A technical college's robotics club looks after the pavements round its campus. It needs a sidewalk mobile robot with one arm that picks up single pieces of litter and sets them down on a sorting table. Students will also use it for teaching, so they must be able to reach and rearrange its equipment. The club has a saw, a drill press, a lathe and a small mill, and can send work out.

People walk close by. A stop must be within reach on both sides, and a robot without power must stay put on a slope, yet be movable by hand. The arm must stay inside the robot's outline while it travels.

The robot must carry equipment that the club owns:
- a 3D lidar, 85 mm across and 144 mm high, which looks all round
- a 2D lidar with a 52 x 52 mm foot, which looks ahead near the ground
- a computer of 180 x 150 x 62 mm
- a 10 inch monitor with VESA 75 holes
- a charger for 25.6 V lithium iron phosphate batteries

| Need | Target or limit |
|---|---|
| Yearly volume | 1 |
| Length x width x height, arm folded | at most 850 x 760 x 1,300 mm |
| Mass | at most 65 kg |
| Payload | 0.5 kg: crushed cans, flattened cartons, wrappers |
| Reach beyond the robot's front | at least 300 mm |
| Working height | ground to a 700 mm table, with items up to 40 mm thick there |
| Lifting from ground to table | at most 6 s |
| Speed on the level | at least 1 m/s |
| Slope, driving and parked | 10 degrees |
| Kerb lip | 20 mm |
| Running time | 2.5 h |
| Arm's force on a trapped hand | at most 140 N (ISO/TS 15066) |
| Weather | light rain, road splash |
| Parts and outside work | at most €15,000 |

---

## What the pavement and the table ask

Three cases size the robot: a 10 degree slope, a 20 mm lip, and the loaded arm stretched out ahead. I plan for 58 kg. On the slope each of two driven wheels of 300 mm needs 58 x 9.81 x sin 10° x 0.15 / 2 = 7.4 N m. The arm must work from the ground to 740 mm, and a person may have a hand in its way.

## Two driven wheels in front, two castors behind

Four driven wheels would climb better, but they need two more gearmotors and scrub sideways in every turn. The budget decides for two driven wheels and two castors.

The arm works ahead of the front axle, so weight has to go to the rear. The length limit leaves room for the castor swivels 315 mm behind the axle, with the battery and the computer stacked above and just behind the line between them. The castor plate is 10 mm steel, some 3.7 kg low down at the back. With the loaded arm out and raised, I estimate the centre of gravity 104 mm behind the axle and 428 mm high. The robot then tips forward at about 13.6 degrees.

## Gearmotors that carry no wheel load

Each driven wheel has a 24 V gearmotor with a 50:1 planetary gearbox, 8 N m rated and 20 N m peak. At 70 rpm it gives 1.1 m/s. The lip is hardest when the castors meet it: an estimated 17.4 N m a wheel.

A 20 mm C45 axle runs in two 6004 bearings in a turned housing. The dished rim brings the tyre's middle within 4 mm of the outer bearing's middle, so the robot's weight hardly bends the axle. A keyed jaw coupling keeps road loads off the gearbox, and a turned bell lines the gearbox up with the axle.

A spring brake holds 10 N m a wheel without power, against the slope's 7.4. A hand lever lifts each brake so that the robot can be pushed. A switch beside the lever keeps the drives off until it is home again.

## A frame that students can rearrange

The frame is 32 lengths of 20 x 20 slotted 6063 profile, about 13 m and 6.2 kg. Welded 20 x 20 x 2 steel tube would weigh 14.8 kg. That would take the robot over its mass limit, and one robot would need a welding jig. Slotted bars need only sawing, drilling and tapping, and slot nuts let equipment move. Decks are laser-cut 3 mm sheet.

## Lifting the arm instead of swinging it up

An arm with level joints would have to hold its own weight all the time, and would need a brake in each joint to stay up without power. I put the arm on a vertical slide and make all three of its joints upright. On level ground, gravity then drives only the slide, which has one brake.

The stroke is 765 mm, from 10 mm below the ground to 755 mm. Lifting 740 mm in 6 s takes 123 mm/s. A 12 x 3 screw in plain end bearings would turn at about 2,500 rpm, past its whirling speed of some 1,400, and a coarser ball screw costs more than a belt. A 15 mm toothed belt on 20-tooth pulleys moves 100 mm a turn. At 150 N it asks 150 x 0.1 / 2π = 2.4 N m, and the gearmotor gives 2.7.

The carriage and loaded arm weigh about 49 N. When the lift presses down as well, the pad can meet 110 N, 521 mm ahead of the rail. The two guide blocks, 55 mm apart, then take 110 x 521 / 55 = 1,042 N each. The rail is rated at 4.61 kN.

## Upper arm, forearm and joints

Links of 270 and 165 mm give 435 mm from the shoulder. Folded, the upper arm lies across the front and the forearm turns back into an open bay 240 mm wide.

On a 10 degree slope the shoulder holds at most 3.7 x 9.81 x 0.435 x sin 10° = 2.7 N m, and the elbow 0.5 N m. Both drives are limited to 3.5 N m. Each of these two servos sits between two milled 6061 cheeks, one on its output and one on a tail bearing, which share the bending. The links are 75 x 45 x 2 mm tube. Strength would allow far less, but the lead and the air tube run inside the upper arm.

## Picking up what has no fixed shape

Fingers would have to find the sides of a crushed can. A suction pad needs only its top. The pad is moulded silicone, with a 0.8 mm skin round loose cork that settles to the surface. At 0.6 bar of vacuum, even the 17 mm radius inside the lip gives π x 17² x 0.06 = 54 N, against 5 N of payload. A load cell above the pad senses touch.

## Keeping hands safe

The drivers limit the forces:
- **Lift:** 60 N downward, so with the hanging weight a hand meets 60 + 49 = 109 N.
- **Shoulder:** 3.5 N m, and 0.8 N m from the arm's weight on a 3 degree slope, make 4.3 / 0.036 = 119 N where a cheek nears the shell beside the lift, 36 mm out. A limit of 5.5 N m would press with 153 N there, even on the level.
- **Elbow:** 3.5 N m at 78 mm is 45 N.

Upward the lift may pull 110 N. A snagged pad then tips the robot with (110 - 44) x 0.643 = 42 N m, against 58 x 9.81 x 0.104 = 59 N m that hold it down on the level. Facing down 10 degrees, only about 16 N m are left, so the lift also stops when the load cell reads 15 N of pull. There a hand's 25 N on the pad would tip it too, so the controller keeps the arm folded above 3 degrees, where an estimated 46 N m still hold against the snagged pad's 42; a tilt test must confirm it. The arm's joints have no brakes, so a catch must hold it folded without power. What it grips, and what frees it when the drives are on, has still to be worked out.

## A shell without moulds

The skin has rounded fenders and a roof that runs down into the back. Moulded panels would need a tool for each of 25 segments, for one robot. I have them printed in PA12 powder, 3 mm thick with flanges 12 mm deep, and bond them into covers on recessed M5 screws. A gutter under the roof seam and an upstand behind the cowl's lower seam turn rain away.

## Power, leads and air

A 25.6 V, 30 Ah battery holds 768 Wh, which allows 307 W for 2.5 h. The electronics, pump and relays take about 110 W.

Each stop button opens both channels of a safety relay, which drops two contactors in series. The arm's lead and air tube hang in free loops in a 21 mm lane beside the carriage. This saves a cable chain.

## Building it and getting back in

The frame goes up level by level with its decks. Wheels and castors follow, then the lift, built on the bench, then console, shell and battery. The arm goes on last.

The battery slides out behind a five-screw hatch and a two-screw retainer. The rear cowl carries no wiring, so it lifts away and opens both upper decks.

## Check against the brief

- **Volume:** met; no made piece needs production tooling beyond drill jigs, a bending form and one small pad mould.
- **Size:** met, 756 x 690 x 1,155 mm over switch knob, rub strips and lidar. The folded arm stays inside while its drives hold it. Without power it can swing out on a slope, so there the need is missed until the arm has its catch.
- **Mass:** met by estimate, 58 kg; to be weighed.
- **Payload:** to be tested on real litter. Pieces smaller than the pad's ring, about 60 mm, will not seal.
- **Reach:** met, 393 mm beyond the front.
- **Working height:** met at the ground. At the table it is to be tested: 15 mm are left under a 40 mm item, and soft tyres and the arm's sag take some of that. Just 2 mm of squash in the front tyres lowers the pad by 2 x (643 + 315) / 315 = 6 mm, so the tool stem is only 56 mm long. With 10 mm more, just 5 mm would be left at the table; the pad still goes 10 mm below the ground.
- **Lifting time:** 4.9 s plus ramps; to be tested.
- **Speed:** met, 1.1 m/s.
- **Slope:** missed nose uphill in the wet, parked or driving, otherwise to be tested. Parked, the brakes hold 10 N m against 7.4; driving, 0.6 of the 8 N m rated is left for rolling drag. That is 1.4% of the weight, and real drag may be more, so the motors' heating on a long climb must be worked out. Nose uphill, the front tyres carry less than half the weight, so in the wet their grip may be the limit. The parked robot could then slide away, so the castors need spring brakes on wheel and swivel too, with a hand release; these add mass, and their fit must be checked, as the deck rails run right above the swivels. No brake helps it climb: in the wet it must back up the slope, with more weight on the front tyres, and that has yet to be proved. To keep an emergency stop from pitching the robot over, the controller allows only 0.3 m/s on the steepest slopes and 0.1 m/s with the arm out.
- **Kerb lip:** to be tested in the dry. The motors have the torque, 17.4 of 20 N m, but the front tyres must push with 2 x 17.4 / 0.15 = 232 N, over 0.7 of their load and near the limit of dry rubber. If they slip, it needs a slant there too. Missed head-on in the wet, where the tyres lack grip and the robot must take the lip at a slant, which is still to be tried. Will the club accept that?
- **Running time:** to be tested; it holds if the drives average under about 190 W.
- **Hand force:** met by calculation, to be measured. It is highest close to the shoulder, where a finger between cheek and shell can meet 4.3 / 0.036 = 119 N. The lift and the elbow stay below 110 N. The arm has no guards, so all this rests on the current limits. The shoulder's 3.5 N m are enough to hold the arm, as even 10 degrees ask only 2.7 N m.
- **Weather:** to be tested. The wheel bearings have only their own rubber seals, and the tool's circuit board lies open. The board must therefore be coated with sealing lacquer, and its two plugs wrapped in self-fusing silicone tape; neither is in the model yet. The wheel motors' cooling slots and encoders are open to splash from below, and need a guard that has still to be drawn.
- **Stops, hand pushing, owned equipment:** a button 777 mm up on each side, and places for the lidars, computer and monitor, meet their needs. Each brake has its lever, but the push that the gears ask must be measured. Missed for the charger: it has no place on board, and its lead needs a plug for the robot's 10 A socket, which must be added to the parts. May it stay on the ground? If not, it needs a place beside the router, where room and mass must be checked.
- **Access for students:** met on both upper decks: four screws free the cowl, and a unit moves with two new M3 holes. Reach to the floor deck must be tried.
- **Cost:** not costed. Stock profile, two driven wheels, bought drives and a shell without moulds serve it.

One more limit: near the ground the arm can't swing fully to either side, because the left fender and the front lidar stand there.

The castor brakes, the arm's catch and the wheel motors' guard are not in the model that follows. To do next:

1. Castor brakes and the arm's catch: no release without them.
2. Tilt and hand force tests: also before release, then slope and lip, dry and wet, and the table; rain once the wheel motors have their guard and the tool's board is sealed.
3. The club's answers on wet lips and the charger, and a full costing, before parts are ordered.

design.py (build123d, millimetres) builds the pieces and their assembly, and ends with product, the parts list, where each made piece names the folder of its shop programs. Its other words: bodies: what moves as one, the first standing still; joins: how the copies of a body hold; joints: a tree, each at 0 in the pose drawn; after: joints that move first; couples: gears, screws, belts and cables; followers: pushed along until they touch; rolls: how it runs on the floor; cables: drawn only; order: each copy with the way it comes from, and how far; show: about six seconds of the product at work; along: threaded on before the wire is fixed; yearly: how many are made in a year; spec: the ratings, loads, sizes and flows of such a product; drives: what moves each axis; tools: tool points with their payload; unit: two parts of one bought reducer or screw. Part 1 of 5:

FILE: design.py
"""Litter-collecting sidewalk robot: two driven wheels, a belt lift and a three-axis arm with a suction pad, in a printed shell.

The wheel axle lies over y = 0, the open bay faces -y, and the robot's own left is +x.
"""

import contextlib
import functools
import math

from build123d import *


X, Y, Z = Vector(1, 0, 0), Vector(0, 1, 0), Vector(0, 0, 1)
ON = (Align.CENTER, Align.CENTER, Align.MIN)
UNDER = (Align.CENTER, Align.CENTER, Align.MAX)
SIDES = {"right": -1, "left": 1}
PITCH = {3: 0.5, 4: 0.7, 5: 0.8, 8: 1.25}  # ISO metric coarse
CLEAR = {3: 3.4, 4: 4.5, 5: 5.5, 8: 9}  # ISO 273 medium
WASHERS = {"Washer M5": (5.3, 10, 1), "Large washer M5": (5.3, 15, 1.2), "Spacer M4": (4.3, 12, 4)}  # bore, outside, thickness
HEAD_ROOM = 16  # a hole that clears an end screw with its large washer

# ---- Frame: 20 x 20 slotted profile, 6 mm slots, 4.2 core for M5
BAR, CORE, LIP, END_THREAD = 20, 4.2, 1.6, 14
HALF = BAR / 2
SLOT = [(3.1, 0), (3.1, LIP), (5.5, LIP), (5.5, 3.4), (2.8, 6.1)]  # half a slot: across, depth
BARB = [(0, SLOT[0][0]), (-LIP, SLOT[0][0]), (-LIP, 3.8), (-3.6, 2.4)]  # half the foot of what snaps into it: height, across
FRAME_X, GUARD_X = 190, 327  # the side frames; the rails outside the wheels
BASE_Z, DECK_Z, SHELF_Z = 123, 195, 740
HATCH_Z, MID_Z, TOP_Z = 362, 480, 965
NOSE_Y, TIE_Y, FRONT_Y, BAY_BAR_Y, MID_Y = -165, -95, -75, -35, 70
POST_Y, BUMPER_Y, ROOF_Y, CROSS_Y, REAR_Y, TAIL_Y = 140, 180, 95, 325, 350, 450
GUARD_FROM, GUARD_TO, RUB_FROM, RUB_L, RUB_H = -190, 200, -155, 325, 8
PILLAR_X, TOWER_TOP, BUMPER_HOLE_X = 75, 995, 153
BRACKET, BRACKET_HOLE, BRACKET_WALL = 28, 18, 5  # cast corner bracket
SHEET, PLATE = 3, 6
DECK_FROM, DECK_TO, SHELF_FROM = 85, 335, 112
DECK_SCREWS, SHELF_SCREWS = (105, 300), (170, 300)
WALL_T, WALL_FROM, WALL_TO, WALL_SCREWS = 2, 208, 728, (240, 440, 700)
WALL_Y = MID_Y - HALF - WALL_T
ENTRY, ENTRY_PITCH = (56, 30), 15  # split cable entries
ENTRIES = {"Left entry": ((135, 530), X, (4, 6, 4)), "Right entry": ((-145, 530), X, (6, 6, 7)), "Lift entry": ((160, 245), Z, (3,))}  # place, long side, leads
DUCT_Z, CLIP_AT, CABLE_TIE_X, CABLE_TIE_W = 477, (116, 265), -125, 12

# ---- Wheels; their pieces stand along z, which is the distance from the robot's middle
AXLE_Z, WHEEL_X, TYRE_R, TYRE_W, RIM_R, SEAT_R = 150, 254, 150, 95, 115, 102
WHEEL_PLATE_X = FRAME_X + HALF
HOUSING_X = WHEEL_PLATE_X + PLATE
AXLE_D, BEARING_D, BEARING_W, BEARING_SPAN = 20, 42, 12, 50  # 6004 bearings
SEAT_PLAY, SHAFT_GRIP = 0.02, 0.01  # within H7 and k5: outer rings slide in, inner rings are pressed on
HOUSING_D, HOUSING_FLANGE, HOUSING_FLANGE_T, HOUSING_BOLTS, HOUSING_LIP = 50, 76, 7, 22, 36
HUB_X = HOUSING_X + BEARING_SPAN
HUB_L, HUB_FLANGE, HUB_FLANGE_AT, HUB_FLANGE_T, HUB_PILOT, WHEEL_BOLTS, RIM_T = 30, 88, 12, 8, 40, 34, 4
DISC_X = HUB_X + HUB_FLANGE_AT + HUB_FLANGE_T
KEY, KEY_L, KEY_SINK, KEY_X = 6, 20, 3.5, HUB_X + 15  # DIN 6885 A 6 x 6 x 20
GEARBOX_X, GEARBOX_L, CAN_L, MOTOR_D, MOTOR_BOLTS, MOTOR_PILOT = 144, 48, 62, 42, 17.5, 25
SHAFT_D, SHAFT_L, SHAFT_KEY_L, AXLE_FROM = 12, 28, 22, 176  # all three gearmotors have this keyed shaft
SMALL_KEY, SMALL_KEY_L, SMALL_KEY_SINK = 4, 18, 2.5  # DIN 6885 A 4 x 4 x 18, with 158 MPa on its flank at the peak of 20 N m
COUPLING_X, COUPLING_L, COUPLING_D, COUPLING_SCREWS = 153, 42, 30, (9, 33)
BELL_D, BELL_BORE, BELL_FLANGE, BELL_BOLTS, BELL_ANGLES, KEY_HOLE = 50, 44, 68, 29.5, (-20, 90, 200), 6
REGISTER_D, REGISTER_L = 48, 3  # 48 H7/g6 centres the motor bell in the bearing housing
LEVER_X, LEVER_L, LEVER_PIN, LEVER_T, LEVER_TURN = 106, 32, 6, 4, 45  # the brake's hand release
CAM_R, CAM_FLAT, BRAKE_SWITCH, BRAKE_SWITCH_OFF, PLUNGER_TRAVEL = 7, 5, (20, 9, 6.5), 9, 2.5  # the lever's cam and its switch
WHEEL_PLATE_BOLTS = [(a, z - AXLE_Z) for a in (-50, 50) for z in (BASE_Z, DECK_Z)]
ENCODER_STAND, ENCODER_L, TAIL_BOLTS, ENCODER_BOLTS = 14, 9, 15, 11
ROTOR_D, ROTOR_FLAT, ROTOR_L, TAIL_BOSS, GEAR_RATIO = 5, 2, 20, 10, 50  # the motor's rear shaft
SUN_AT, SUN_L = 15, 5
ENCODER_HUB_D, ENCODER_HUB_FROM, ENCODER_NECK, ENCODER_SCREW = 11, 4, 8, 8.5
CASTOR_X, CASTOR_Y, CASTOR_D, CASTOR_W, TRAIL = 195, 315, 150, 36, 45
CASTOR_PLATE_T, CASTOR_TOP_T, CASTOR_BOLTS, CASTOR_SCREWS = 10, 3, (40, 30), 63
CASTOR_H = DECK_Z - HALF - CASTOR_PLATE_T

# ---- Lift
LIFT_X, LIFT_Y, LIFT_W, LIFT_TO, LIFT_CORE = 160, -132, 40, 1014, 10  # 40 x 40 profile of the frame's series: two 6 mm slots a face, four cores
FOOT_T, FOOT_FROM, FOOT_BACK = 5, 97, -67
LIFT_FROM = BASE_Z + HALF + FOOT_T
LIFT_DOWN, LIFT_UP = 425, 340  # the pad goes from 10 under the ground to 55 over a table of 700
RAIL_X, RAIL_Y = LIFT_X - LIFT_W / 2, LIFT_Y + LIFT_CORE
RAIL_FROM, RAIL_L, RAIL_PITCH, RAIL_H, BLOCK_H, BLOCK_W = 141, 870, 40, 10, 16, 32  # miniature rail 15
RAIL_HOLES = range(RAIL_FROM + 15, RAIL_FROM + RAIL_L, RAIL_PITCH)
NUT_STRIP = (3, 8)
BLOCK_Z, BLOCK_BOLTS = (591, 646), [(a, b) for a in (-12.5, 12.5) for b in (-10, 10)]
BELT_Y, BELT_W, BELT_PITCH, TEETH, IDLER_Z, PULLEY_Z = -100, 15, 5, 20, 160, 1005  # HTD 1790-5M
BELT_RUN, PULLEY_R = PULLEY_Z - IDLER_Z, TEETH * BELT_PITCH / (2 * math.pi)
BELT_BACK, BELT_LAND, BELT_TOOTH_R, BELT_TOOTH_H = 1.17, 0.57, 1.49, 2.06  # the HTD 5M tooth without its root fillets
IDLER_FACE, IDLER_STUD, IDLER_BLOCK, IDLER_DROP, IDLER_BOLTS, JACK_X = -84, 14, (30, 25, 50), 16, (13, 27), 171
LIFT_MOTOR_Y, LIFT_MOTOR_L, BRACKET_T, BRACKET_R = -77, 100, 5, 21
HEAD_T, HEAD_DROP, HEAD_STEP, HEAD_ARMS, HEAD_ROWS, INNER_R = 8, 17, 28, (20, 32), (-2, 11), 7
CAP_H, CAP_T, END_COVER, END_COVER_H = 19, 2.5, (40, 20, 2), 31
STAY_Z, STAY_L, STAY_H, STAY_HOLE = (330, 700), 50, 30, 7
FOOT_BOLTS = [(122, NOSE_Y), (152, NOSE_Y), (105, TIE_Y), (119, TIE_Y)]
BUFFER_D, BUFFER_H = 10, 8  # 4 past each end of the stroke
SENSOR_AT, SENSOR_OFF, SENSOR_H = ((133, -81), (105, -113)), 13, 15  # on the foot and under the head
SENSOR_FACE, SENSOR_LEVEL = 8, 10  # the carriage plate covers half of this face 2 past the stroke's end, and three quarters on the buffer
CLIP_Z = range(200, 951, 150)
GLIDE_FROM, GLIDE_L = 140, 585
CARRIAGE_T, CARRIAGE_FROM, CARRIAGE_TO, CARRIAGE_FRONT, CARRIAGE_BACK = 10, 575, 662, -163, -87
CARRIAGE_X = RAIL_X - BLOCK_H - CARRIAGE_T  # beside it a lane of 21 stays free over the whole height, for the arm's lead and tube
NOSE_T, NOSE_H, NOSE_ROWS = 14, 40, (-14, 0, 14)  # it keeps 25 from both ends of the slot, for fingers
TANG_T, TANG_TO, NOSE_BOLTS = 12, -141, [(y, z) for y in (-157, -147) for z in (-8, 8)]
DOWEL_D, DOWEL_L, NOSE_DOWELS = 5, 20, [(-152, z) for z in (-15, 15)]  # ISO 8734, m6
DOWEL_PRESS, DOWEL_SLIP = 4.98, 5.02  # reamed: they are pressed into the tang, and slide into the plate
LEAD_CLIP_Y, LEAD_OFF = -147, (-10, 4.5)  # the arm lead's clip on the carriage plate, and the lead beside its screw
CLAMP_Y, CLAMP_Z, CLAMP_H, CLAMP_BOLTS = -97, 625, 30, (-8, 8)
CLAMP_LEDGE, CLAMP_SQUEEZE, JAW_T, JAW_STEP, JAW_BOLTS = 6, 0.2, 6, 2.5, (-10, 0, 10)  # the clamp's toothed plate
JAW_GROOVE_W, JAW_GROOVE_DEEP, JAW_GROOVE_R, JAW_MOUTH = 3.2, 2.4, 1.5, 0.3  # for the HTD 5M tooth

# ---- Arm; its pieces stand about their joint's axis with the link along x and the beams' middle at z = 0
SHOULDER_X, SHOULDER_Y, ARM_Z = 135, -208, 615
UPPER_ARM, FOREARM, ELBOW_BEND, ELBOW_RANGE = 270, 165, 112, 145
SERVO, SERVO_COLUMN, HORN_D, HORN_T, HORN_PILOT, HORN_BOLTS = 54, 22, 44, 5, 16, 18
SHOULDER_SPAN, ELBOW_SPAN = (-56, 63), (-52, 49)  # from the lower cheek to the upper
SHOULDER_WEB, ELBOW_WEB, WEB_T, WEB_W, WEB_BOLTS = 41, 76, 8, 50, (-16, 0, 16)
WEB_BEVEL = 6  # on the elbow web's inner corners, which pass the plug at both ends of the range
SERVO_ROUND, SERVO_SCREW_Z = -30, 34  # below the first each case is round; the screw in the shoulder's front
CHEEK_T, LOWER_CHEEK_T = 6, 8
BEARING_CAP_D, BEARING_CAP_T, BEARING_CAP_BOLTS = 49, 1.5, 20.5
TAIL_D, TAIL_BEARING, TAIL_W = 20, 32, 7  # 6804 bearing
BEAM_H, BEAM_W, BEAM_WALL, BEAM_R, BEAM_BOLT, BEAM_BOLTS = 75, 45, 2, 3, 11, 18
SPIGOT, SPIGOT_PLAY, LEAD_IN = 22, 0.2, 0.5
SHOULDER_POCKET, ELBOW_POCKET, PLUG_POCKET, POCKET_R = (17, 44, 24, 8), (17, 24, 24, 18), (22, 44, 20, 6), 6  # width, height, depth, level
NECK_POCKET, NECK_POCKET_R = (9, 16, 8, 11), 3.5
PLUG_HEAD, PLUG_NECK, PLUG_END, PLUG_BOLT, PLUG_ROWS = 48, 66, 80, 57, (-24, -12, 0, 12, 24)
PLUG_PORT = (PLUG_NECK + PLUG_END) / 2
AIR_Z, AIR_BORE = -24, 3.2  # drilled air passages
AIR_NECK, AIR_LENGTH = {"Air elbow": 9, "Long air elbow": 42}, {"Air fitting": 17, "Long air fitting": 52}
BEAM_PORTS, GROMMET_HOLE, GROMMET_BORE = (40, 108), 14, 8  # cable holes in the upper arm's top
WRIST_L, WRIST_W, WRIST_H, WRIST_OFF, WRIST_FROM, WRIST_HORN_T, WRIST_BOLTS = 34, 58, 44, -15, -43, 4, 10
WRIST_PLATE_T = 6
WRIST_FACE = FOREARM - WRIST_L / 2

# ---- Tool, measured from the pad's face
PAD_Z, PAD_R, PAD_IN, PAD_H, PAD_T = 415, 40, 17, 22, 2
PAD_SKIN = 0.8  # the lip is a thin skin round loose granules, which flow to the shape of a can or a crumpled wrapper
PAD_FLANGE, SHIM_T = 91, 1.5  # shim and nipple squeeze the pad by a quarter
NIPPLE_D, NIPPLE_HEAD, NIPPLE_HEAD_T = 8, 24, 2.5
DISC_D, DISC_T, RING_T, TOOL_POST, TOOL_POST_D, TOOL_POSTS = 115, 5, 4, 52, 7, 50
TOOL_PLATE_D, TOOL_PLATE_T, STEM, STEM_BOLTS, CELL_H, CELL_BOLTS = 112, 4, 36, 13, 12, 7
STEM_BORE, STEM_ROOF, TOOL_PORTS, TOOL_POST_THREAD = 27, 5, 30, (3, 9)
DISC_Z = PAD_H + PAD_T
TOOL_PLATE_Z = DISC_Z + DISC_T + TOOL_POST
CELL_Z = TOOL_PLATE_Z + TOOL_PLATE_T
STEM_H = ARM_Z + WRIST_FROM - WRIST_HORN_T - PAD_Z - CELL_Z - CELL_H
TOOL_SOCKETS = {"bus": (0, TOOL_PORTS), "cell": (-17, 21)}
TOOL_BOARD_D, TOOL_BOARD_HOLE, TOOL_BOARD_BOLTS, BOARD_T, STANDOFF = 82, 16, 35, 1.6, 6

# ---- Console and sensors
CONSOLE_X, CONSOLE_Y, CONSOLE_Z, CONSOLE_LEAN = -74, -69, 795, 20  # the middle of the monitor's lower back edge
MONITOR_W, MONITOR_H, MONITOR_T, VESA = 230, 164, 17, 75  # VESA 75, M4
CONSOLE_FROM, CONSOLE_L = -17, 220
MODE_W, MODE_H, MODE_FACE_T, MODE_BOLTS, MODE_FEET = 150, 28, 2, 68, 56
LIDAR_Y, LIDAR_D, LIDAR_Z, LIDAR_BASE, LIDAR_H, LIDAR_BOLTS = 87, 85, 1011, 67, 144, (22, 24)
ROOF_PLATE_X, ROOF_PLATE_TO, ROOF_PLATE_BOLTS, BEND_R, ANTENNA_Y, ANTENNA_BOLTS = (-130, 60), 195, (-110, -55), 3, 165, 17
LIDAR_LEAD_Y = 74
LOW_LIDAR_Y, LOW_SHELF_Z, LOW_SHELF_W, LOW_SHELF_FROM, LOW_BOLTS, LOW_FEET = -212, 146, 96, -250, 20, 38
CAMERA_X, CAMERA_Y, CAMERA_Z, CAMERA_TILT, CAMERA_BOLTS = -37, -37, 993, 30, 22.5  # the middle of its back; M3 at 45, as on depth cameras
CAMERA_W, CAMERA_H, CAMERA_SEAT, CAMERA_GRIP = 90, 25, 18, 4
VENT, VENT_ROWS = (12, 1.5), (8, 15)
CAMERA_WEDGE_W, CAMERA_FOOT, CAMERA_WING, CAMERA_WING_X = 72, (-16, 8), (36, 20), -56  # the bracket on the brow, about the camera's middle
CAMERA_EARS, CAMERA_EAR_Y, CAMERA_EAR_T = (-31, 15), 13, 3
USB_C, USB_LEVEL, PLUG_GRIP = (8.25, 2.4, 6.65), 9, (10, 9, 19)  # the shell of a USB-C plug, and the grip of an angled one
USB_WAY, USB_WAY_X, PLUG_HOLE = (20, 12), -43, 20  # both pass a USB-A grip of 16 x 8, and the round one an RJ45 plug too
WEBCAM_X, WEBCAM_Z, WEBCAM_BOLTS, WEBCAM_FEET = 20, 706, 22, 52
STOP_Y, STOP_Z, SURROUND, SURROUND_T, SURROUND_BOLTS, LEGEND, LEGEND_T, PANEL_HOLE = 128, 777, 100, 3, 42, 56, 1.5, 22.3
MAIN_X, RESET_X, MAIN_Z, MAIN_PAD = 80, 140, 515, 5  # main switch, charging socket and reset button
SLEEVE_W, SLEEVE_TOP, SLEEVE_L, SLEEVE_T, SLEEVE_LEAN, CARD = 303, 38, 174, 0.5, 7, (150, 108)
CARD_AT = {"right": (20, -70), "left": (20, -56)}
SLEEVE_AT = {"right": (82, 622), "left": (100, 672)}

# ---- Electrics behind the bay wall: size, and place on their plate
FLOOR_TOP, HATCH_TOP, MID_TOP, SHELF_TOP = (z + HALF + SHEET for z in (DECK_Z, HATCH_Z, MID_Z, SHELF_Z))
BATTERY, BATTERY_Y, TRAY_T, TRAY_LIP, STRAP_W, STRAP_FOOT = (240, 180, 135), 370, 2, 30, 30, 22  # far back, so that it balances the arm
TONGUE_X, TONGUE_TO, TONGUE_BOLTS, CLINCH_HOLE = 172, TAIL_Y + HALF, 160, 6.4
BATTERY_SOCKET, BATTERY_HANDLE = (65, 80), (130, 30, 75)  # in each side: y, z; on the back: width, reach, z
CUSHION, CUSHION_SQUEEZE, RETAINER, RETAINER_BOLTS = (100, 20, 6), 2, (200, 55), 80
POWER_BOARD, POWER_AT, POWER_BOLTS = (160, 100), (-75, 175), (74, 44)
TERMINAL_Y = 41
TERMINALS = {  # the plugs on the power board; no two are alike
    **{name: (x, -TERMINAL_Y) for name, x in {"arm": -54, "wheels": -25, "lift": 14, "brakes": 33, "control": 56}.items()},
    **{name: (x, TERMINAL_Y) for name, x in {"battery": -54, "converter": -24, "safety": 19, "pump": 40, "valve": 58}.items()},
    "bus": (-63, -27),
    "contactors": (-33, -1),
    "coils": (62, -24),
}
POWER_HOLES = [(a * POWER_BOLTS[0], b * POWER_BOLTS[1], 0) for a in (-1, 0, 1) for b in (-1, 1)]
UNITS = {
    "Wheel driver": ((100, 50, 32), (-95, 116, FLOOR_TOP)),
    "Inertial sensor": ((36, 36, 16), (3, 116, FLOOR_TOP)),
    "Lift driver": ((90, 50, 26), (95, 116, FLOOR_TOP)),
    **{f"Contactor-{k}": ((60, 40, 48), (x, 215, FLOOR_TOP)) for k, x in enumerate((-125, -35), 1)},
    "Safety relay": ((110, 100, 23), (95, 215, FLOOR_TOP)),
    "Controller": ((135, 56, 24), (95, 160, MID_TOP)),
    "Converter": ((130, 64, 36), (-85, 290, MID_TOP)),
    "Release valve": ((60, 22, 26), (130, 228, MID_TOP)),
    "Air filter": ((44, 24, 26), (48, 228, MID_TOP)),
    "Vacuum pump": ((84, 42, 46), (95, 295, MID_TOP)),
    "Computer": ((180, 150, 62), (0, 392, HATCH_TOP)),  # low and far back, over the battery, so that it balances the arm too
    "Router": ((96, 80, 28), (112, 255, SHELF_TOP)),
}
EAR = 6  # a unit's screws stand this far outside its case
SOCKET_ROW = {"Computer": 53}  # from the lid's front edge, where it isn't 8
COMPUTER_PLATE_W, COMPUTER_PLATE_BOLTS = 240, 108
WINDOW = (320, 28, 106)  # cable way in the electronics plate: length, width, y
SHELF_WINDOW = (300, 30, 145)

# ---- Shell
WALL, FLANGE, BOSS, BOSS_BORE, BOSS_FLOOR = 3, 12, 15, 10.5, 5
HEM, ROOF, SIDE, BACK = 135, 1040, 238, 483
EDGE_R, FRONT_R, CROWN_R, BACK_R, BACK_Z = 60, 36, 300, 750, 465
FACE_Y, CHEEK_LEAN = {-1: -85, 1: -167}, 14  # the body's front on the right and on the left
SKIRT_X, SKIRT_Y, SKIRT_R, SKIRT_TOP = 330, 497, 200, 322
ARCH_X, ARCH_R, FENDER_IN = 332, 191, 172
# Sections through the axle, as distance from the middle and radius: over the wheel, and at the fender's nose
LEDGE = [(342, 181), (332, 191), (311, 206), (285, 219), (261, 236), (246, 260), (239, 286), (235, 315)]
LEDGE_IN = [(205, 290), (183, 245), (162, 200)]
CROWN = [(342, 181), (332, 191), (311, 205), (285, 214), (271, 217), (258, 218), (246, 217), (235, 215)]
CROWN_IN = [(213, 207), (190, 191), (162, 158)]
FADE = {-1: 25, 1: 60}  # degrees round the axle in which the ledge becomes the fender
BAY_FROM, BAY_TO, BROW_Z, TOWER_BACK, NOOK_R = -195, 45, 973, 85, 12
SLOT_FROM, SLOT_TO, SLOT_TOP, SLOT_R, PILLAR_FROM, PILLAR_BACK = 93, 168, 1000, 24, 150, -95
SEAM_Y, TOWER_SEAM_Y, ROOF_SEAM_X = 180, -50, 78
SEAM_Z, TOWER_SEAM_Z = (380, 565, 750), (380, 615, 850)
HATCH_X = 188  # a hand passes on each side of the battery
GUTTER_W, GUTTER_DEEP, GUTTER_FROM, GUTTER_TOP, UPSTAND = 12, 7, 840, 1008, 10
LIDAR_SEAL, LIDAR_SEAL_Z = (81, 95, 8), 1024  # bore, outside, height; the lidar squeezes it by 2 of its 7
STRIP_H, STRIP_T, LET_IN = 19, 5, (132, 285)
SKIRT_PANEL, GROOVE_W, GROOVE_DEEP = (220, 267, 187), 1, 0.8  # the small panel in the skirt's hem: from, to, top
CORNER_RECESS, CORNER_RECESS_DEEP = (428, MID_Z), 1.5
# Recessed screws: in the sides (y, z), in the tower and the pillar (z), in the back and the roof
FENDER_SCREWS, SKIRT_SCREWS = [(MID_Y, 338)], [(248, DECK_Z), (282, DECK_Z)]
FENDER_FEET = (-140, -50)  # screws up through the guard rail
FENDER_TABS, TAB_H, TAB_FROM = (160, 260), 24, -100  # the right fender's screws in the bay upright
LOWER_SCREWS = {-1: [(MID_Y, 398), (FRONT_Y, 396), (FRONT_Y, 546)], 1: [(MID_Y, 398)]}
STOP_SCREW = (STOP_Y, SHELF_Z)  # under the surround; it leads a blow on the button into the frame
UPPER_SCREWS = {-1: [STOP_SCREW, (55, SHELF_Z), (FRONT_Y, 584), (FRONT_Y, SHELF_Z)], 1: [STOP_SCREW, (55, SHELF_Z), (-37, SHELF_Z)]}
TOWER_SCREWS = ([276], [398], [832], [872, 980])
PILLAR_SCREWS = ([175, 358], [398], [632, 832], [872, 980])
BACK_SCREWS, HATCH_SCREW_X, ROOF_SCREW_X = ((420, 540), (600, 700)), 130, 150


# ==== Features that many pieces share


def facing(at, way, across=None):
    """The place at a point with z along way."""
    return Plane(at, across or (Y if abs(Vector(way).X) > 0.9 else X), way).location


def block(x0, x1, y0, y1, z0, z1):
    return Solid.make_box(abs(x1 - x0), abs(y1 - y0), abs(z1 - z0), Plane((min(x0, x1), min(y0, y1), min(z0, z1))))


def rod(d, at, way, length):
    return Solid.make_cylinder(d / 2, length, Plane(at, z_dir=way))


def circle_of(radius, count, z=0, start=0):
    return [(radius * math.cos(a := math.radians(start + k * 360 / count)), radius * math.sin(a), z) for k in range(count)]


def corners(a, b, z=0):
    return [(i * a, j * b, z) for i in (-1, 1) for j in (-1, 1)]


def holes(d, points, way, depth, tip=False):
    """Holes from the points inward; tip leaves a 118 degree drill's point."""
    tools = [rod(d, p, way, depth) for p in points]
    if tip:
        tools += [Solid.make_cone(d / 2, 0, d / 2 * math.tan(math.radians(31)), Plane(Vector(p) + way * depth, z_dir=way)) for p in points]
    for tool in tools:
        add(tool, mode=Mode.SUBTRACT)


def threads(size, points, way, depth):
    """Blind tapped holes, drilled three pitches deeper than the thread."""
    holes(size, points, way, depth)
    holes(size - PITCH[size], points, way, depth + 3 * PITCH[size], tip=True)


def tapped(size, points, way, depth, male=False):
    """The product's entries for a bought unit's threads."""
    return [{"male": male, "d": size, "pitch": PITCH.get(size, 1.5), "from": list(p), "to": list(Vector(p) + way * depth)} for p in points]


def turned(*outline):
    """Revolves an outline of (radius, z) about z."""
    with BuildSketch(Plane.XZ) as half:
        Polygon(*outline, align=None)
    revolve(half.sketch.moved(Plane.XZ.location) if half.sketch.faces()[0].normal_at().Z else half.sketch, Axis.Z)


def bent_strip(path, thickness, radius=BEND_R):
    """The section of a bent sheet whose underside follows the path."""
    under, over = [Vector(p) for p in path], []
    ways = [(b - a).normalized() for a, b in zip(under, under[1:])]
    for k, p in enumerate(under):
        before, after = ways[max(k - 1, 0)], ways[min(k, len(ways) - 1)]
        over.append(p + Z.cross(before + after) * (thickness / (1 + before.dot(after))))
    with BuildSketch() as section:
        Polygon(*[tuple(p)[:2] for p in over[::-1] + under], align=None)
        for k in range(1, len(under) - 1):
            inner, outer = (over[k], under[k]) if ways[k - 1].cross(ways[k]).Z > 0 else (under[k], over[k])
            fillet(section.vertices().sort_by_distance(inner)[0], radius)
            fillet(section.vertices().sort_by_distance(outer)[0], radius + thickness)
    return section.sketch


# ==== Standard parts


def make_screw(kind, size, length):
    """ISO 4762 cap screw, ISO 7380 button screw, ISO 4017 hexagon bolt or ISO 4026 set screw."""
    key = {3: 2.5, 4: 3, 5: 4, 8: 6}[size]
    with BuildPart() as screw:
        Cylinder(size / 2, length, align=UNDER)
        chamfer(screw.edges().sort_by(Axis.Z)[0], min(0.12 * size, 0.6))
        if kind == "Cap screw":
            top = size
            Cylinder({3: 5.5, 4: 7, 5: 8.5, 8: 13}[size] / 2, top, align=ON)
        elif kind == "Button screw":
            top, key = 0.55 * size, 0.62 * size
            turned((0, 0), (0.95 * size, 0), (0.95 * size, 0.15 * top), (0.8 * size, 0.55 * top), (0.4 * size, top), (0, top))
        elif kind == "Hexagon bolt":
            with BuildSketch():
                RegularPolygon(6.5, 6, major_radius=False)
            extrude(amount=5.3)
        else:
            top, key = 0, size / 2
        if kind != "Hexagon bolt":
            with BuildSketch(Plane.XY.offset(top)):
                RegularPolygon(key / 2, 6, major_radius=False)
            extrude(amount=-0.4 * size, mode=Mode.SUBTRACT)
    return screw.part


def make_ring(bore, outside, width):
    """A washer, an insert, a sleeve or a bearing's inner ring."""
    with BuildPart() as ring:
        Cylinder(outside / 2, width, align=ON)
        Hole(bore / 2)
    return ring.part


def make_outer_ring(bore, outside, width):
    with BuildPart() as ring:
        Cylinder(outside / 2, width, align=ON)
        Hole(bore / 2)
        with Locations((0, 0, 0), (0, 0, width)):  # the seals lie in from the ring's faces
            Cylinder(outside / 2 - 2, 0.6, mode=Mode.SUBTRACT)
    return ring.part


def make_grommet(wall):
    """For a wall that lies under z = 0."""
    with BuildPart() as grommet:
        side = [(GROMMET_BORE / 2, 2), (GROMMET_HOLE / 2 + 1, 2), (GROMMET_HOLE / 2 + 1.5, 0), (GROMMET_HOLE / 2, 0)]
        turned(*side, *[(r, -wall - z) for r, z in side[::-1]])
    return grommet.part


def make_standoff():
    with BuildPart() as post:
        with BuildSketch():
            RegularPolygon(2.75, 6, major_radius=False)
        extrude(amount=STANDOFF)
        Cylinder(1.5, 4, align=UNDER)
        holes(3, [(0, 0, STANDOFF)], -Z, 5)
    return post.part


def make_insert(size, length):
    with BuildPart() as insert:
        Cylinder((size + 1) / 2, length, align=UNDER)
        Hole(size / 2)
    return insert.part


def make_dowel_pin():
    """Its lead lies at z = 0; m6 is 0.01 over size."""
    with BuildPart() as pin:
        Cylinder((DOWEL_D + 0.01) / 2, DOWEL_L, align=ON)
        fillet(pin.edges().sort_by(Axis.Z)[-1], 0.4)
        chamfer(pin.edges().sort_by(Axis.Z)[0], 0.2, 0.8, reference=pin.faces().sort_by(Axis.Z)[0])
    return pin.part


def make_clinch_nut():
    with BuildPart() as nut:
        turned((2.5, -0.9), (CLINCH_HOLE / 2, -0.9), (CLINCH_HOLE / 2, 0), (4.35, 0), (4.35, 2), (2.5, 2))
    return nut.part


def make_slot_nut():
    """Spring hammer nut for slot 6, which stays where it is put: its shoulders lie on z = 0, and the slot runs along x."""
    with BuildPart() as nut:
        turned((0, 0), (6, 0), (6, -1.1), (4, -3.1), (0, -3.1))
        with BuildSketch() as plan:
            Rectangle(5.8, 10)
            fillet([v for v in plan.vertices() if v.X * v.Y > 0], 2.6)
        extrude(amount=-3.1, mode=Mode.INTERSECT)
        with BuildSketch() as neck:
            Rectangle(5.8, 5.8)
            fillet([v for v in neck.vertices() if v.X * v.Y > 0], 2.6)
        extrude(amount=1.3)
        Cylinder(SLOT[-1][0], SLOT[-1][1] - LIP, align=UNDER)  # its spring, pressed against the slot's floor
        Cylinder(2.5, 12, mode=Mode.SUBTRACT)
    return nut.part


def make_corner_bracket():
    with BuildPart() as bracket:
        with BuildSketch(Plane.XZ):
            Polygon((0, 0), (BRACKET, 0), (BRACKET, BRACKET_WALL), (BRACKET_WALL, BRACKET), (0, BRACKET), align=None)
        extrude(amount=9, both=True)
        add(block(BRACKET_WALL, BRACKET, -7, 7, BRACKET_WALL, BRACKET), mode=Mode.SUBTRACT)
        holes(CLEAR[5], [(BRACKET_HOLE, 0, 0)], Z, BRACKET_WALL)
        holes(CLEAR[5], [(0, 0, BRACKET_HOLE)], X, BRACKET_WALL)
    return bracket.part


# ==== Frame


def slotted_outline(width, depth, slots):
    """A profile's outline; slots gives the slots' places along the front, right, back and left face."""
    points = []
    for k, places in enumerate(slots):
        along, out = (width / 2, depth / 2) if k % 2 == 0 else (depth / 2, width / 2)
        side = [(0.6 - along, 0)]
        for s in places:
            side += [(s - a, d) for a, d in SLOT] + [(s + a, d) for a, d in SLOT[::-1]]
        for s, d in [*side, (along - 0.6, 0)]:
            points.append([(s, d - out), (out - d, s), (-s, out - d), (d - out, -s)][k])
    return points


BAR_OUTLINE = slotted_outline(BAR, BAR, [[0]] * 4)


def bar(start, end, ends="", across=(), upright=(), upright_for=5):
    """A length of profile along z, with tapped ends ("s" start, "e" end) and cross holes along x and along y."""
    length = end - start
    with BuildPart() as profile:
        with BuildSketch():
            Polygon(*BAR_OUTLINE, align=None)
            Circle(CORE / 2, mode=Mode.SUBTRACT)
        extrude(amount=length)
        holes(5, [(0, 0, {"s": 0, "e": length - END_THREAD}[e]) for e in ends], Z, END_THREAD)
        holes(CLEAR[5], [(-HALF, 0, s - start) for s in across], X, BAR)
        holes(CLEAR[upright_for], [(0, -HALF, s - start) for s in upright], Y, BAR)
    return profile.part


def make_guard_rail():
    return bar(GUARD_FROM, GUARD_TO, across=(NOSE_Y, BUMPER_Y), upright=FENDER_FEET, upright_for=3)


def make_rub_strip(length, heads=()):
    """A round-backed strip on a bar; its barb snaps into the slot, toward -x. Its underside is pared where it covers screw heads."""
    with BuildPart() as strip:
        with BuildSketch():
            with BuildLine():
                half = [(0, HALF - 1), *BARB]
                Polyline(*half, *[(x, -y) for x, y in half[::-1]])
                ThreePointArc((0, 1 - HALF), (RUB_H, 0), half[0])
            make_face()
        extrude(amount=length, dir=Z)
        for d, top in ((HEAD_ROOM, 1.5), (BOSS_BORE, 4.2)):
            holes(d, [(top, 0, z) for z in heads], -X, HALF)
    return strip.part


def make_bumper_bar():
    return bar(HALF - GUARD_X, GUARD_X - HALF, "se", across=(-FRAME_X, BUMPER_HOLE_X, FRAME_X))


def make_sill():
    return bar(NOSE_Y + HALF, BUMPER_Y - HALF, "se", across=[TIE_Y], upright=(FRONT_Y, POST_Y))


def make_tie_bar():
    return bar(HALF - FRAME_X, FRAME_X - HALF, "se", upright=[PILLAR_X])


def make_cross_bar():
    return bar(HALF - FRAME_X, FRAME_X - HALF, "se")


def make_shelf_bar():
    return bar(HALF - FRAME_X, FRAME_X - HALF)


def make_short_post():
    return bar(BASE_Z + HALF, DECK_Z - HALF, "se")


def make_bay_upright():
    return bar(BASE_Z + HALF, SHELF_Z + HALF, "s", upright=(DECK_Z, SHELF_Z))


def make_tower_upright():
    return bar(BASE_Z + HALF, TOWER_TOP, "s", upright=(DECK_Z, SHELF_Z))


def make_pillar_post():
    return bar(BASE_Z + HALF, TOWER_TOP, "s", upright=[SHELF_Z])


def make_deck_rail():
    return bar(FRONT_Y + HALF, TAIL_Y + HALF, "s", across=(BAY_BAR_Y, TAIL_Y), upright=(MID_Y, POST_Y, REAR_Y))


def make_upright():
    return bar(DECK_Z + HALF, SHELF_Z - HALF, "se", across=[HATCH_Z], upright=[MID_Z])


def make_middle_rail():
    return bar(MID_Y + HALF, REAR_Y - HALF, "se")


def make_shelf_rail():
    return bar(FRONT_Y + HALF, REAR_Y + HALF, "s", across=[CROSS_Y], upright=(MID_Y, ROOF_Y, REAR_Y))


def make_roof_post():
    return bar(SHELF_Z + HALF, TOP_Z - HALF, "se")


def make_roof_bar():
    return bar(-FRAME_X - HALF, FRAME_X + HALF, upright=(-FRAME_X, FRAME_X))


VESA_ROWS = (MONITOR_H / 2 - VESA / 2, MONITOR_H / 2 + VESA / 2)


def make_console_bar():
    return bar(CONSOLE_FROM, CONSOLE_FROM + CONSOLE_L, "se", upright=VESA_ROWS)


def ears_of(name):
    (length, _, _), (x, y, z) = UNITS[name]
    return [(x + side * (length / 2 + EAR), y, z) for side in (-1, 1)]


def deck(y0, y1, screws, top, window=None, more=(), tongue=False):
    """A plate on the side rails, with tapped holes for the units that stand on it"""
    with BuildPart() as plate:
        with BuildSketch():
            with Locations((0, (y0 + y1) / 2)):
                RectangleRounded(2 * FRAME_X + BAR, y1 - y0, 5)
            if tongue:
                with Locations((0, (y0 + TONGUE_TO) / 2)):
                    RectangleRounded(2 * TONGUE_X, TONGUE_TO - y0, 5)
            if window:
                with Locations((0, window[2])):
                    SlotOverall(*window[:2], mode=Mode.SUBTRACT)
            with Locations(*[(side * FRAME_X, y) for side in (-1, 1) for y in screws]):
                Circle(CLEAR[5] / 2, mode=Mode.SUBTRACT)
        extrude(amount=SHEET)
        holes(3, [(x, y, 0) for name in UNITS for x, y, z in ears_of(name) if z == top], Z, SHEET)
        for d, points in more:
            holes(d, points, Z, SHEET)
    return plate.part


STRAP_X = BATTERY[0] / 2 + TRAY_T + STRAP_FOOT / 2 + 2
STRAP_BOLTS = [(side * STRAP_X, BATTERY_Y, 0) for side in (-1, 1)]
POWER_POSTS = [(POWER_AT[0] + a, POWER_AT[1] + b, 0) for a, b, _ in POWER_HOLES]


def make_floor_plate():
    pairs = [(CLINCH_HOLE, STRAP_X, BATTERY_Y), (CLEAR[5], TONGUE_BOLTS, TAIL_Y), (HEAD_ROOM, FRAME_X, POST_Y)]
    return deck(DECK_FROM, DECK_TO, DECK_SCREWS, FLOOR_TOP, more=[(d, [(-x, y, 0), (x, y, 0)]) for d, x, y in pairs], tongue=True)


def make_electronics_plate():
    return deck(DECK_FROM, DECK_TO, DECK_SCREWS, MID_TOP, WINDOW, [(3, POWER_POSTS)])


def make_shelf_plate():
    return deck(SHELF_FROM, DECK_TO + 5, SHELF_SCREWS, SHELF_TOP, SHELF_WINDOW)


def make_computer_plate():
    """Lies on the cross bar over the battery"""
    (_, width, _), (x, y, _) = UNITS["Computer"]
    with BuildPart() as plate:
        with BuildSketch(), Locations((x, y)):
            RectangleRounded(COMPUTER_PLATE_W, width, 5)
        extrude(amount=SHEET)
        holes(CLEAR[5], [(side * COMPUTER_PLATE_BOLTS, REAR_Y, 0) for side in (-1, 1)], Z, SHEET)
        holes(3, [(a, b, 0) for a, b, _ in ears_of("Computer")], Z, SHEET)
    return plate.part


def make_bay_wall():
    with BuildPart() as wall:
        with BuildSketch():
            with Locations((0, (WALL_FROM + WALL_TO) / 2)):
                RectangleRounded(2 * FRAME_X + BAR, WALL_TO - WALL_FROM, 3)
            with Locations(*[(side * FRAME_X, z) for side in (-1, 1) for z in WALL_SCREWS]):
                Circle(CLEAR[5] / 2, mode=Mode.SUBTRACT)
            with Locations(*[(side * FRAME_X, MID_Z) for side in (-1, 1)]):  # room for the middle rails' screws
                Circle(HEAD_ROOM / 2, mode=Mode.SUBTRACT)
            for at, way, _ in ENTRIES.values():
                with Locations(at):
                    SlotOverall(*ENTRY, rotation=way.get_angle(X), mode=Mode.SUBTRACT)
        extrude(amount=WALL_T)
    return wall.part


def make_cable_entry(leads):
    """Grips up to three leads in the wall, which lies under z = 0; it opens, so that their plugs stay on"""
    with BuildPart() as entry:
        for z, height, lip in ((0, 3, 5), (-WALL_T, WALL_T, 0), (-WALL_T - 2, 2, 2)):
            with BuildSketch(Plane.XY.offset(z)):
                SlotOverall(ENTRY[0] + lip, ENTRY[1] + lip)
            extrude(amount=height)
        for k, d in enumerate(leads, -1):
            holes(d, [(k * ENTRY_PITCH, 0, 3)], -Z, 10)
    return entry.part


def make_cable_duct():
    with BuildPart() as duct:
        Box(2 * FRAME_X - 40, 20, 12, align=ON)
        with Locations((0, 0, 1.5)):
            Box(2 * FRAME_X, 17, 9, align=ON, mode=Mode.SUBTRACT)
    return duct.part


def make_wall_clip():
    with BuildPart() as clip:
        Box(32, 20, 2, align=ON)
        Box(22, 16, 22, align=ON)
        with Locations((0, 0, 11)):
            Box(18, 20, 18, mode=Mode.SUBTRACT)
    return clip.part


def make_cable_tie():
    """Its split foot snaps into a bar's front slot, and its loop hangs under the bar."""
    with BuildPart() as tie:
        leg = [(2, 0), *[(across, depth) for depth, across in BARB], (2, BARB[-1][0])]
        with BuildSketch(Plane.YZ):
            Polygon(*leg[::-1], align=None)
            mirror(about=Plane.YZ)
        extrude(amount=CABLE_TIE_W / 2, both=True)
        Box(CABLE_TIE_W, BAR, 1.5, align=ON)
        with BuildSketch(Plane.YZ), Locations((-HALF - 4, -5.5)):
            Rectangle(8, 14)
            SlotOverall(11, 5, rotation=90, mode=Mode.SUBTRACT)
        extrude(amount=CABLE_TIE_W / 2, both=True)
    return tie.part


def make_battery():
    with BuildPart() as battery:
        Box(*BATTERY, align=ON)
        fillet(battery.edges().filter_by(Axis.Z), 8)
        chamfer(battery.edges().group_by(Axis.Z)[-1] + battery.edges().group_by(Axis.Z)[0], 3)
        with Locations(*[(side * BATTERY[0] / 2, *BATTERY_SOCKET) for side in (-1, 1)]):  # keyed charge and discharge sockets, each with its fuse under it
            Box(20, 20, 32)
            with Locations((0, 0, -40)):
                Box(12, 14, 26)
        width, reach, level = BATTERY_HANDLE
        with BuildSketch(Plane.XY.offset(level)), Locations((0, BATTERY[1] / 2)):
            RectangleRounded(width, 2 * reach, 12)
            RectangleRounded(width - 12, 2 * reach - 12, 6, mode=Mode.SUBTRACT)
        extrude(amount=10, both=True)
    return battery.part


def make_battery_cushion():
    with BuildPart() as cushion:
        Box(*CUSHION, align=ON)
    return cushion.part


def make_battery_retainer():
    """Screwed to the tail bar from behind, it presses the battery onto the cushion"""
    with BuildPart() as retainer:
        with BuildSketch(), Locations((0, RETAINER[1] / 2 - HALF)):
            RectangleRounded(*RETAINER, 5)
        extrude(amount=SHEET)
        holes(CLEAR[5], circle_of(RETAINER_BOLTS, 2), Z, SHEET)
    return retainer.part


TRAY_HALF, STRAP_HALF, TRAY_L = BATTERY[1] / 2 + CUSHION[2] - CUSHION_SQUEEZE + TRAY_T, BATTERY[0] / 2 + 0.5, 2 * STRAP_X + 24
TRAY_PATH = [(-TRAY_HALF, TRAY_LIP), (-TRAY_HALF, 0), (BATTERY[1] / 2 - 1, 0)]
STRAP_PATH = [(side * x, z) for side in (-1, 1) for x, z in [(STRAP_HALF, BATTERY[2] + 0.5), (STRAP_HALF, 0), (STRAP_HALF + TRAY_T + STRAP_FOOT, 0)][::side]]


def make_battery_tray():
    """The battery slides in on it from behind, up to its lip"""
    with BuildPart() as tray:
        extrude(Plane.YZ * bent_strip(TRAY_PATH, TRAY_T), amount=TRAY_L / 2, both=True)
        holes(CLEAR[5], [(x, 0, 0) for x, _, _ in STRAP_BOLTS], Z, TRAY_T)
    return tray.part


def make_battery_strap():
    """A hat section that stays in place, and guides the battery at its top and sides"""
    with BuildPart() as strap:
        extrude(Plane.XZ * bent_strip(STRAP_PATH, TRAY_T), amount=STRAP_W / 2, both=True)
        holes(CLEAR[5], [(x, 0, 0) for x, _, _ in STRAP_BOLTS], Z, TRAY_T)
    return strap.part


def make_unit(name, fins=0, barrel=False):
    """A cased unit with two ears, and a row of keyed sockets along the front of its lid"""
    length, width, height = UNITS[name][0]
    with BuildPart() as unit:
        Box(length, width, height, align=ON)
        if barrel:
            fillet(unit.edges().filter_by(Axis.X).group_by(Axis.Z)[-1], 0.4 * width)
        else:
            fillet(unit.edges().filter_by(Axis.Z), 3)
        Box(length + 4 * EAR, 14, 2, align=ON)
        holes(CLEAR[3], [(side * (length / 2 + EAR), 0, 0) for side in (-1, 1)], Z, 2)
        if fins:
            with Locations((0, width / 2, height)), GridLocations(length / (fins + 1), 0, fins, 1):
                Box(4, width, 10, mode=Mode.SUBTRACT)
        with Locations(*[socket_of(name, k) - Vector(UNITS[name][1]) for k in range(sockets_on(name))]):
            Box(12, 10, 6, align=UNDER)
    return unit.part


def sockets_on(name):
    return max(int(UNITS[name][0][0] // 15), 2)


def socket_of(name, k):
    (_, width, height), at = UNITS[name]
    return Vector(at) + Vector((k - (sockets_on(name) - 1) / 2) * 14, 0 if width < 45 else SOCKET_ROW.get(name, 8) - width / 2, height + 4)


def make_power_board():
    with BuildPart() as board:
        with BuildSketch():
            RectangleRounded(*POWER_BOARD, 3)
        extrude(amount=BOARD_T)
        holes(3.2, POWER_HOLES, Z, BOARD_T)
    return board.part


# ==== Wheel drives: z runs outward along the axle, and y points up

BELL_POINTS = [circle_of(BELL_BOLTS, 1, start=angle)[0] for angle in BELL_ANGLES]


def make_wheel_plate():
    """Bridges sill and deck rail, between motor bell and bearing housing"""
    with BuildPart() as plate:
        with BuildSketch():
            with Locations((0, (BASE_Z + DECK_Z + PLATE) / 2 - AXLE_Z)):
                RectangleRounded(116, DECK_Z - BASE_Z + BAR + PLATE, 8)
            Circle(REGISTER_D / 2 + 0.5, mode=Mode.SUBTRACT)
        extrude(amount=PLATE)
        holes(CLEAR[5], WHEEL_PLATE_BOLTS, Z, PLATE)
        holes(4, BELL_POINTS, Z, PLATE)
        holes(5, corners(HOUSING_BOLTS, HOUSING_BOLTS), Z, PLATE)
        holes(HEAD_ROOM, [(side * BAY_BAR_Y, DECK_Z - AXLE_Z, 0) for side in (-1, 1)], Z, PLATE)  # room for the cross bar's screw
    return plate.part


BELL_TO, BELL_NECK, BELL_FLAT, BELL_FLAT_FROM = HOUSING_X + REGISTER_L - 0.2, WHEEL_PLATE_X - HOUSING_FLANGE_T, AXLE_Z - BASE_Z - HALF - 0.5, FRAME_X - HALF - 1
BELL_OUTSIDE = [(BELL_D / 2 - 0.5, GEARBOX_X), (BELL_D / 2, GEARBOX_X + 0.5), (BELL_D / 2, BELL_NECK), (BELL_FLANGE / 2 - 0.5, BELL_NECK), (BELL_FLANGE / 2, BELL_NECK + 0.5)]
BELL_SPIGOT = [(BELL_FLANGE / 2, WHEEL_PLATE_X - 0.5), (BELL_FLANGE / 2 - 0.5, WHEEL_PLATE_X), (REGISTER_D / 2 - 0.01, WHEEL_PLATE_X), (REGISTER_D / 2 - 0.01, BELL_TO - 0.4), (REGISTER_D / 2 - 0.4, BELL_TO)]
BELL_INSIDE = [(BELL_BORE / 2, BELL_TO), (BELL_BORE / 2, GEARBOX_X + PLATE), ((MOTOR_PILOT + SEAT_PLAY) / 2, GEARBOX_X + PLATE), ((MOTOR_PILOT + SEAT_PLAY) / 2, GEARBOX_X + 0.5), (MOTOR_PILOT / 2 + 0.5, GEARBOX_X)]


def make_motor_bell():
    """Centres the gearbox on the axle and covers the coupling; the sill closes its flat"""
    with BuildPart() as bell:
        turned(*BELL_OUTSIDE, *BELL_SPIGOT, *BELL_INSIDE)
        add(block(-BELL_FLANGE, BELL_FLANGE, -BELL_FLANGE, -BELL_FLAT, BELL_FLAT_FROM, BELL_TO), mode=Mode.SUBTRACT)
        holes(CLEAR[4], circle_of(MOTOR_BOLTS, 4, GEARBOX_X, 45), Z, PLATE)
        holes(CLEAR[4], [(x, y, BELL_NECK) for x, y, _ in BELL_POINTS], Z, HOUSING_FLANGE_T)
        holes(KEY_HOLE, [(-BELL_D / 2, 0, COUPLING_X + z) for z in COUPLING_SCREWS], X, BELL_D)
    return bell.part


def post(d, length, size, depth):
    with BuildPart() as part:
        Cylinder(d / 2, length, align=ON)
        chamfer(part.edges().filter_by(GeomType.CIRCLE), 0.5)
        threads(size, [(0, 0, 0)], Z, depth)
        threads(size, [(0, 0, length)], -Z, depth)
    return part.part


HOUSING_L, SEAT = BEARING_SPAN + 1, (BEARING_D + SEAT_PLAY) / 2

SHOULDERS = (REGISTER_L + BEARING_W + 0.05, BEARING_SPAN - BEARING_W - 0.05)  # 0.1 shorter than the spacer, so that the bearings are not pinched
HOUSING_OUTSIDE = [(HOUSING_FLANGE / 2 - 0.5, 0), (HOUSING_FLANGE / 2, 0.5), (HOUSING_FLANGE / 2, HOUSING_FLANGE_T - 0.5), (HOUSING_FLANGE / 2 - 0.5, HOUSING_FLANGE_T),
                   (HOUSING_D / 2, HOUSING_FLANGE_T), (HOUSING_D / 2, HOUSING_L - 1), (HOUSING_D / 2 - 1, HOUSING_L)]
OUTER_SEAT = [(SEAT + 0.8, HOUSING_L), (SEAT, HOUSING_L - 0.8), (SEAT, SHOULDERS[1]), (HOUSING_LIP / 2, SHOULDERS[1])]
INNER_SEAT = [(REGISTER_D / 2 + 0.4, 0), (REGISTER_D / 2 + 0.01, 0.4), (REGISTER_D / 2 + 0.01, REGISTER_L), (SEAT + 0.5, REGISTER_L), (SEAT, REGISTER_L + 0.5), (SEAT, SHOULDERS[0]), (HOUSING_LIP / 2, SHOULDERS[0])]


def make_bearing_housing():
    """Seats 42 H7 for two 6004 bearings, one on each side of a shoulder"""
    with BuildPart() as housing:
        turned(*HOUSING_OUTSIDE, *OUTER_SEAT, *INNER_SEAT[::-1])
        holes(CLEAR[5], corners(HOUSING_BOLTS, HOUSING_BOLTS), Z, HOUSING_FLANGE_T)
    return housing.part


AXLE_TO, COLLAR_D, AXLE_THREAD = HUB_X + HUB_L - 1, 25, 18
COLLAR_FROM, COLLAR_TO = HOUSING_X - 3, HOUSING_X + REGISTER_L
AXLE_INBOARD = [(SHAFT_D / 2 - 0.8, AXLE_FROM), (SHAFT_D / 2 - 0.01, AXLE_FROM + 0.8), (SHAFT_D / 2 - 0.01, COLLAR_FROM - 7), (COLLAR_D / 2 - 4, COLLAR_FROM), (COLLAR_D / 2 - 0.5, COLLAR_FROM), (COLLAR_D / 2, COLLAR_FROM + 0.5)]
AXLE_OUTBOARD = [(COLLAR_D / 2, COLLAR_TO), ((AXLE_D + SHAFT_GRIP) / 2, COLLAR_TO), ((AXLE_D + SHAFT_GRIP) / 2, HUB_X - 0.5), (AXLE_D / 2 - 0.02, HUB_X), (AXLE_D / 2 - 0.02, AXLE_TO - 1), (AXLE_D / 2 - 1, AXLE_TO)]
SMALL_KEY_X, SMALL_KEY_TOP = AXLE_FROM + 1 + SMALL_KEY_L / 2, SHAFT_D / 2 - SMALL_KEY_SINK + SMALL_KEY
SMALL_KEYWAY = SMALL_KEY_TOP + 0.3


def make_axle():
    """Seats 20 k5 for the bearings, and keyways for the hub and the coupling"""
    with BuildPart() as axle:
        turned((0, AXLE_FROM), *AXLE_INBOARD, *AXLE_OUTBOARD, (0, AXLE_TO))
        threads(8, [(0, 0, AXLE_TO)], -Z, AXLE_THREAD)
        with BuildSketch(Plane.YZ.offset(AXLE_D / 2 - KEY_SINK)), Locations((0, KEY_X)):
            SlotOverall(KEY_L, KEY, rotation=90)
        extrude(amount=KEY, mode=Mode.SUBTRACT)
        with BuildSketch(Plane.YZ.offset(SHAFT_D / 2 - SMALL_KEY_SINK)), Locations((0, SMALL_KEY_X - SMALL_KEY)):
            SlotOverall(SMALL_KEY_L + 2 * SMALL_KEY, SMALL_KEY, rotation=90)
        extrude(amount=SMALL_KEY, mode=Mode.SUBTRACT)
    return axle.part


SPACER_BORE, SPACER_L = 21, BEARING_SPAN - REGISTER_L - 2 * BEARING_W


def make_bearing_spacer():
    return make_ring(SPACER_BORE, COLLAR_D, SPACER_L)


WASHER_D, WASHER_T = 30, 5


def make_hub_washer():
    """Draws hub, bearings and spacer against the axle's collar"""
    return make_ring(CLEAR[8], WASHER_D, WASHER_T)


def make_key(width, length):
    with BuildPart() as key:
        with BuildSketch(Plane.YZ):
            SlotOverall(length, width, rotation=90)
        extrude(amount=width)
    return key.part


HUB_NOSE, HUB_KEYWAY = 28, AXLE_D / 2 + 2.8
HUB_OUTSIDE = [(COLLAR_D / 2 + 0.5, 0), (HUB_NOSE / 2 + 2, 3), (HUB_NOSE / 2 + 2, HUB_FLANGE_AT), (HUB_FLANGE / 2 - 0.5, HUB_FLANGE_AT), (HUB_FLANGE / 2, HUB_FLANGE_AT + 0.5),
               (HUB_FLANGE / 2, HUB_FLANGE_AT + HUB_FLANGE_T - 0.5), (HUB_FLANGE / 2 - 0.5, HUB_FLANGE_AT + HUB_FLANGE_T), (HUB_PILOT / 2 - 0.05, HUB_FLANGE_AT + HUB_FLANGE_T),
               (HUB_PILOT / 2 - 0.05, HUB_L - 1), (HUB_PILOT / 2 - 1, HUB_L)]
HUB_INSIDE = [(AXLE_D / 2, HUB_L), (AXLE_D / 2, 0.5), (AXLE_D / 2 + 0.5, 0)]


def make_wheel_hub():
    with BuildPart() as hub:
        turned(*HUB_OUTSIDE, *HUB_INSIDE)
        add(block(0, HUB_KEYWAY, -KEY / 2, KEY / 2, 0, HUB_L), mode=Mode.SUBTRACT)
        holes(8, circle_of(WHEEL_BOLTS, 4, HUB_FLANGE_AT, 45), Z, HUB_FLANGE_T)
    return hub.part


def make_rim():
    """Dished 8 inch rim, about the wheel's middle plane."""
    disc, half = DISC_X - WHEEL_X, TYRE_W / 2 - 8
    with BuildPart() as rim:
        with BuildSketch(Plane.XZ) as section:
            Polygon((HUB_PILOT / 2, disc), (52, disc), (72, -2), (SEAT_R - 14, -2), (SEAT_R - 14, -18), (SEAT_R - 3, -26), (SEAT_R - 3, -half - 4), (RIM_R, -half - 4), (RIM_R, -half),
                    (SEAT_R, -half), (SEAT_R, -24), (SEAT_R - 11, -16), (SEAT_R - 11, 16), (SEAT_R, 24), (SEAT_R, half), (RIM_R, half), (RIM_R, half + 6), (RIM_R - 5, half + 6), (RIM_R - 7, half + 3),
                    (SEAT_R - 3, half + 3), (SEAT_R - 3, 26), (SEAT_R - 14, 18), (SEAT_R - 14, 2), (73, 2), (53, disc + RIM_T), (HUB_PILOT / 2, disc + RIM_T), align=None)
            fillet([v for v in section.vertices() if 50 < v.X < 75], 8)
        revolve(axis=Axis.Z)
        holes(CLEAR[8], circle_of(WHEEL_BOLTS, 4, disc, 45), Z, RIM_T)
        holes(16, circle_of(62, 4, -4), Z, 30)
    return rim.part


def make_tyre():
    half, bead = TYRE_W / 2, TYRE_W / 2 - 8
    with BuildPart() as tyre:
        with BuildSketch(Plane.XZ):
            with BuildLine():
                Polyline((RIM_R + 0.5, -bead), (SEAT_R, -bead), (SEAT_R, 8 - bead), (TYRE_R - 18, 8 - bead), (TYRE_R - 10, 0), (TYRE_R - 18, bead - 8), (SEAT_R, bead - 8), (SEAT_R, bead), (RIM_R + 0.5, bead))
                for side in (-1, 1):
                    ThreePointArc((RIM_R + 0.5, side * bead), (RIM_R + 12, side * half), (TYRE_R - 10, side * (half - 7)))
                ThreePointArc((TYRE_R - 10, 7 - half), (TYRE_R, 0), (TYRE_R - 10, half - 7))
            make_face()
        revolve(axis=Axis.Z)
        grooves = [Rot(0, 0, 20 * k + 5 * side) * Pos(TYRE_R - 2.5, 0, side * 25) * Rot(0, -side * 17, 0) * Rot(side * 32, 0, 0) * block(-2.5, 8, -1.8, 1.8, -24, 24) for k in range(18) for side in (-1, 1)]
        add(grooves, mode=Mode.SUBTRACT)
    return tyre.part


LEVER_AT = (0, MOTOR_D / 2 + 1, LEVER_X - GEARBOX_X)


def make_wheel_gearbox():
    """Planetary gearbox with the parking brake at its input; its face lies at z = 0."""
    with BuildPart() as box:
        Box(MOTOR_D + 2, MOTOR_D + 2, GEARBOX_L, align=UNDER)
        chamfer(box.edges().filter_by(Axis.Z), 4)
        Cylinder(MOTOR_PILOT / 2, 3, align=ON)
        holes(SHAFT_D + 0.1, [(0, 0, 3)], -Z, 18)
        holes(4, circle_of(MOTOR_BOLTS, 4, start=45), -Z, 8)
        holes(LEVER_PIN + 0.1, [LEVER_AT], -Y, LEVER_PIN)
        holes(SHAFT_D + 0.1, [(0, 0, -SUN_AT)], -Z, SUN_L + 0.1)
        holes(ROTOR_D + 0.1, [(0, 0, 0)], -Z, GEARBOX_L)
    return box.part


def make_brake_lever():
    """Reached through the bay, it lifts the brake off without power and stays there, so that the robot can be pushed.

    The cam on its hub presses the brake switch in by 0.8 in the first 10 degrees, before the brake lifts, and by 2 at the end
    """
    with BuildPart() as lever:
        with BuildSketch(Plane.XY.offset(0.1)):
            Circle(CAM_R)
            with Locations((-CAM_FLAT, 0)):
                Rectangle(CAM_R, 2 * CAM_R, align=(Align.MAX, Align.CENTER), mode=Mode.SUBTRACT)
            with Locations((LEVER_L / 2, 0)):
                SlotCenterToCenter(LEVER_L, 9)
        extrude(amount=LEVER_T)
        add(rod(LEVER_PIN, (0, 0, 0.1), -Z, LEVER_PIN))
    return lever.part


PLUNGER_AT, PLUNGER_D, PLUNGER_L = (-CAM_FLAT, 0, BRAKE_SWITCH[2] / 2), 3, 8
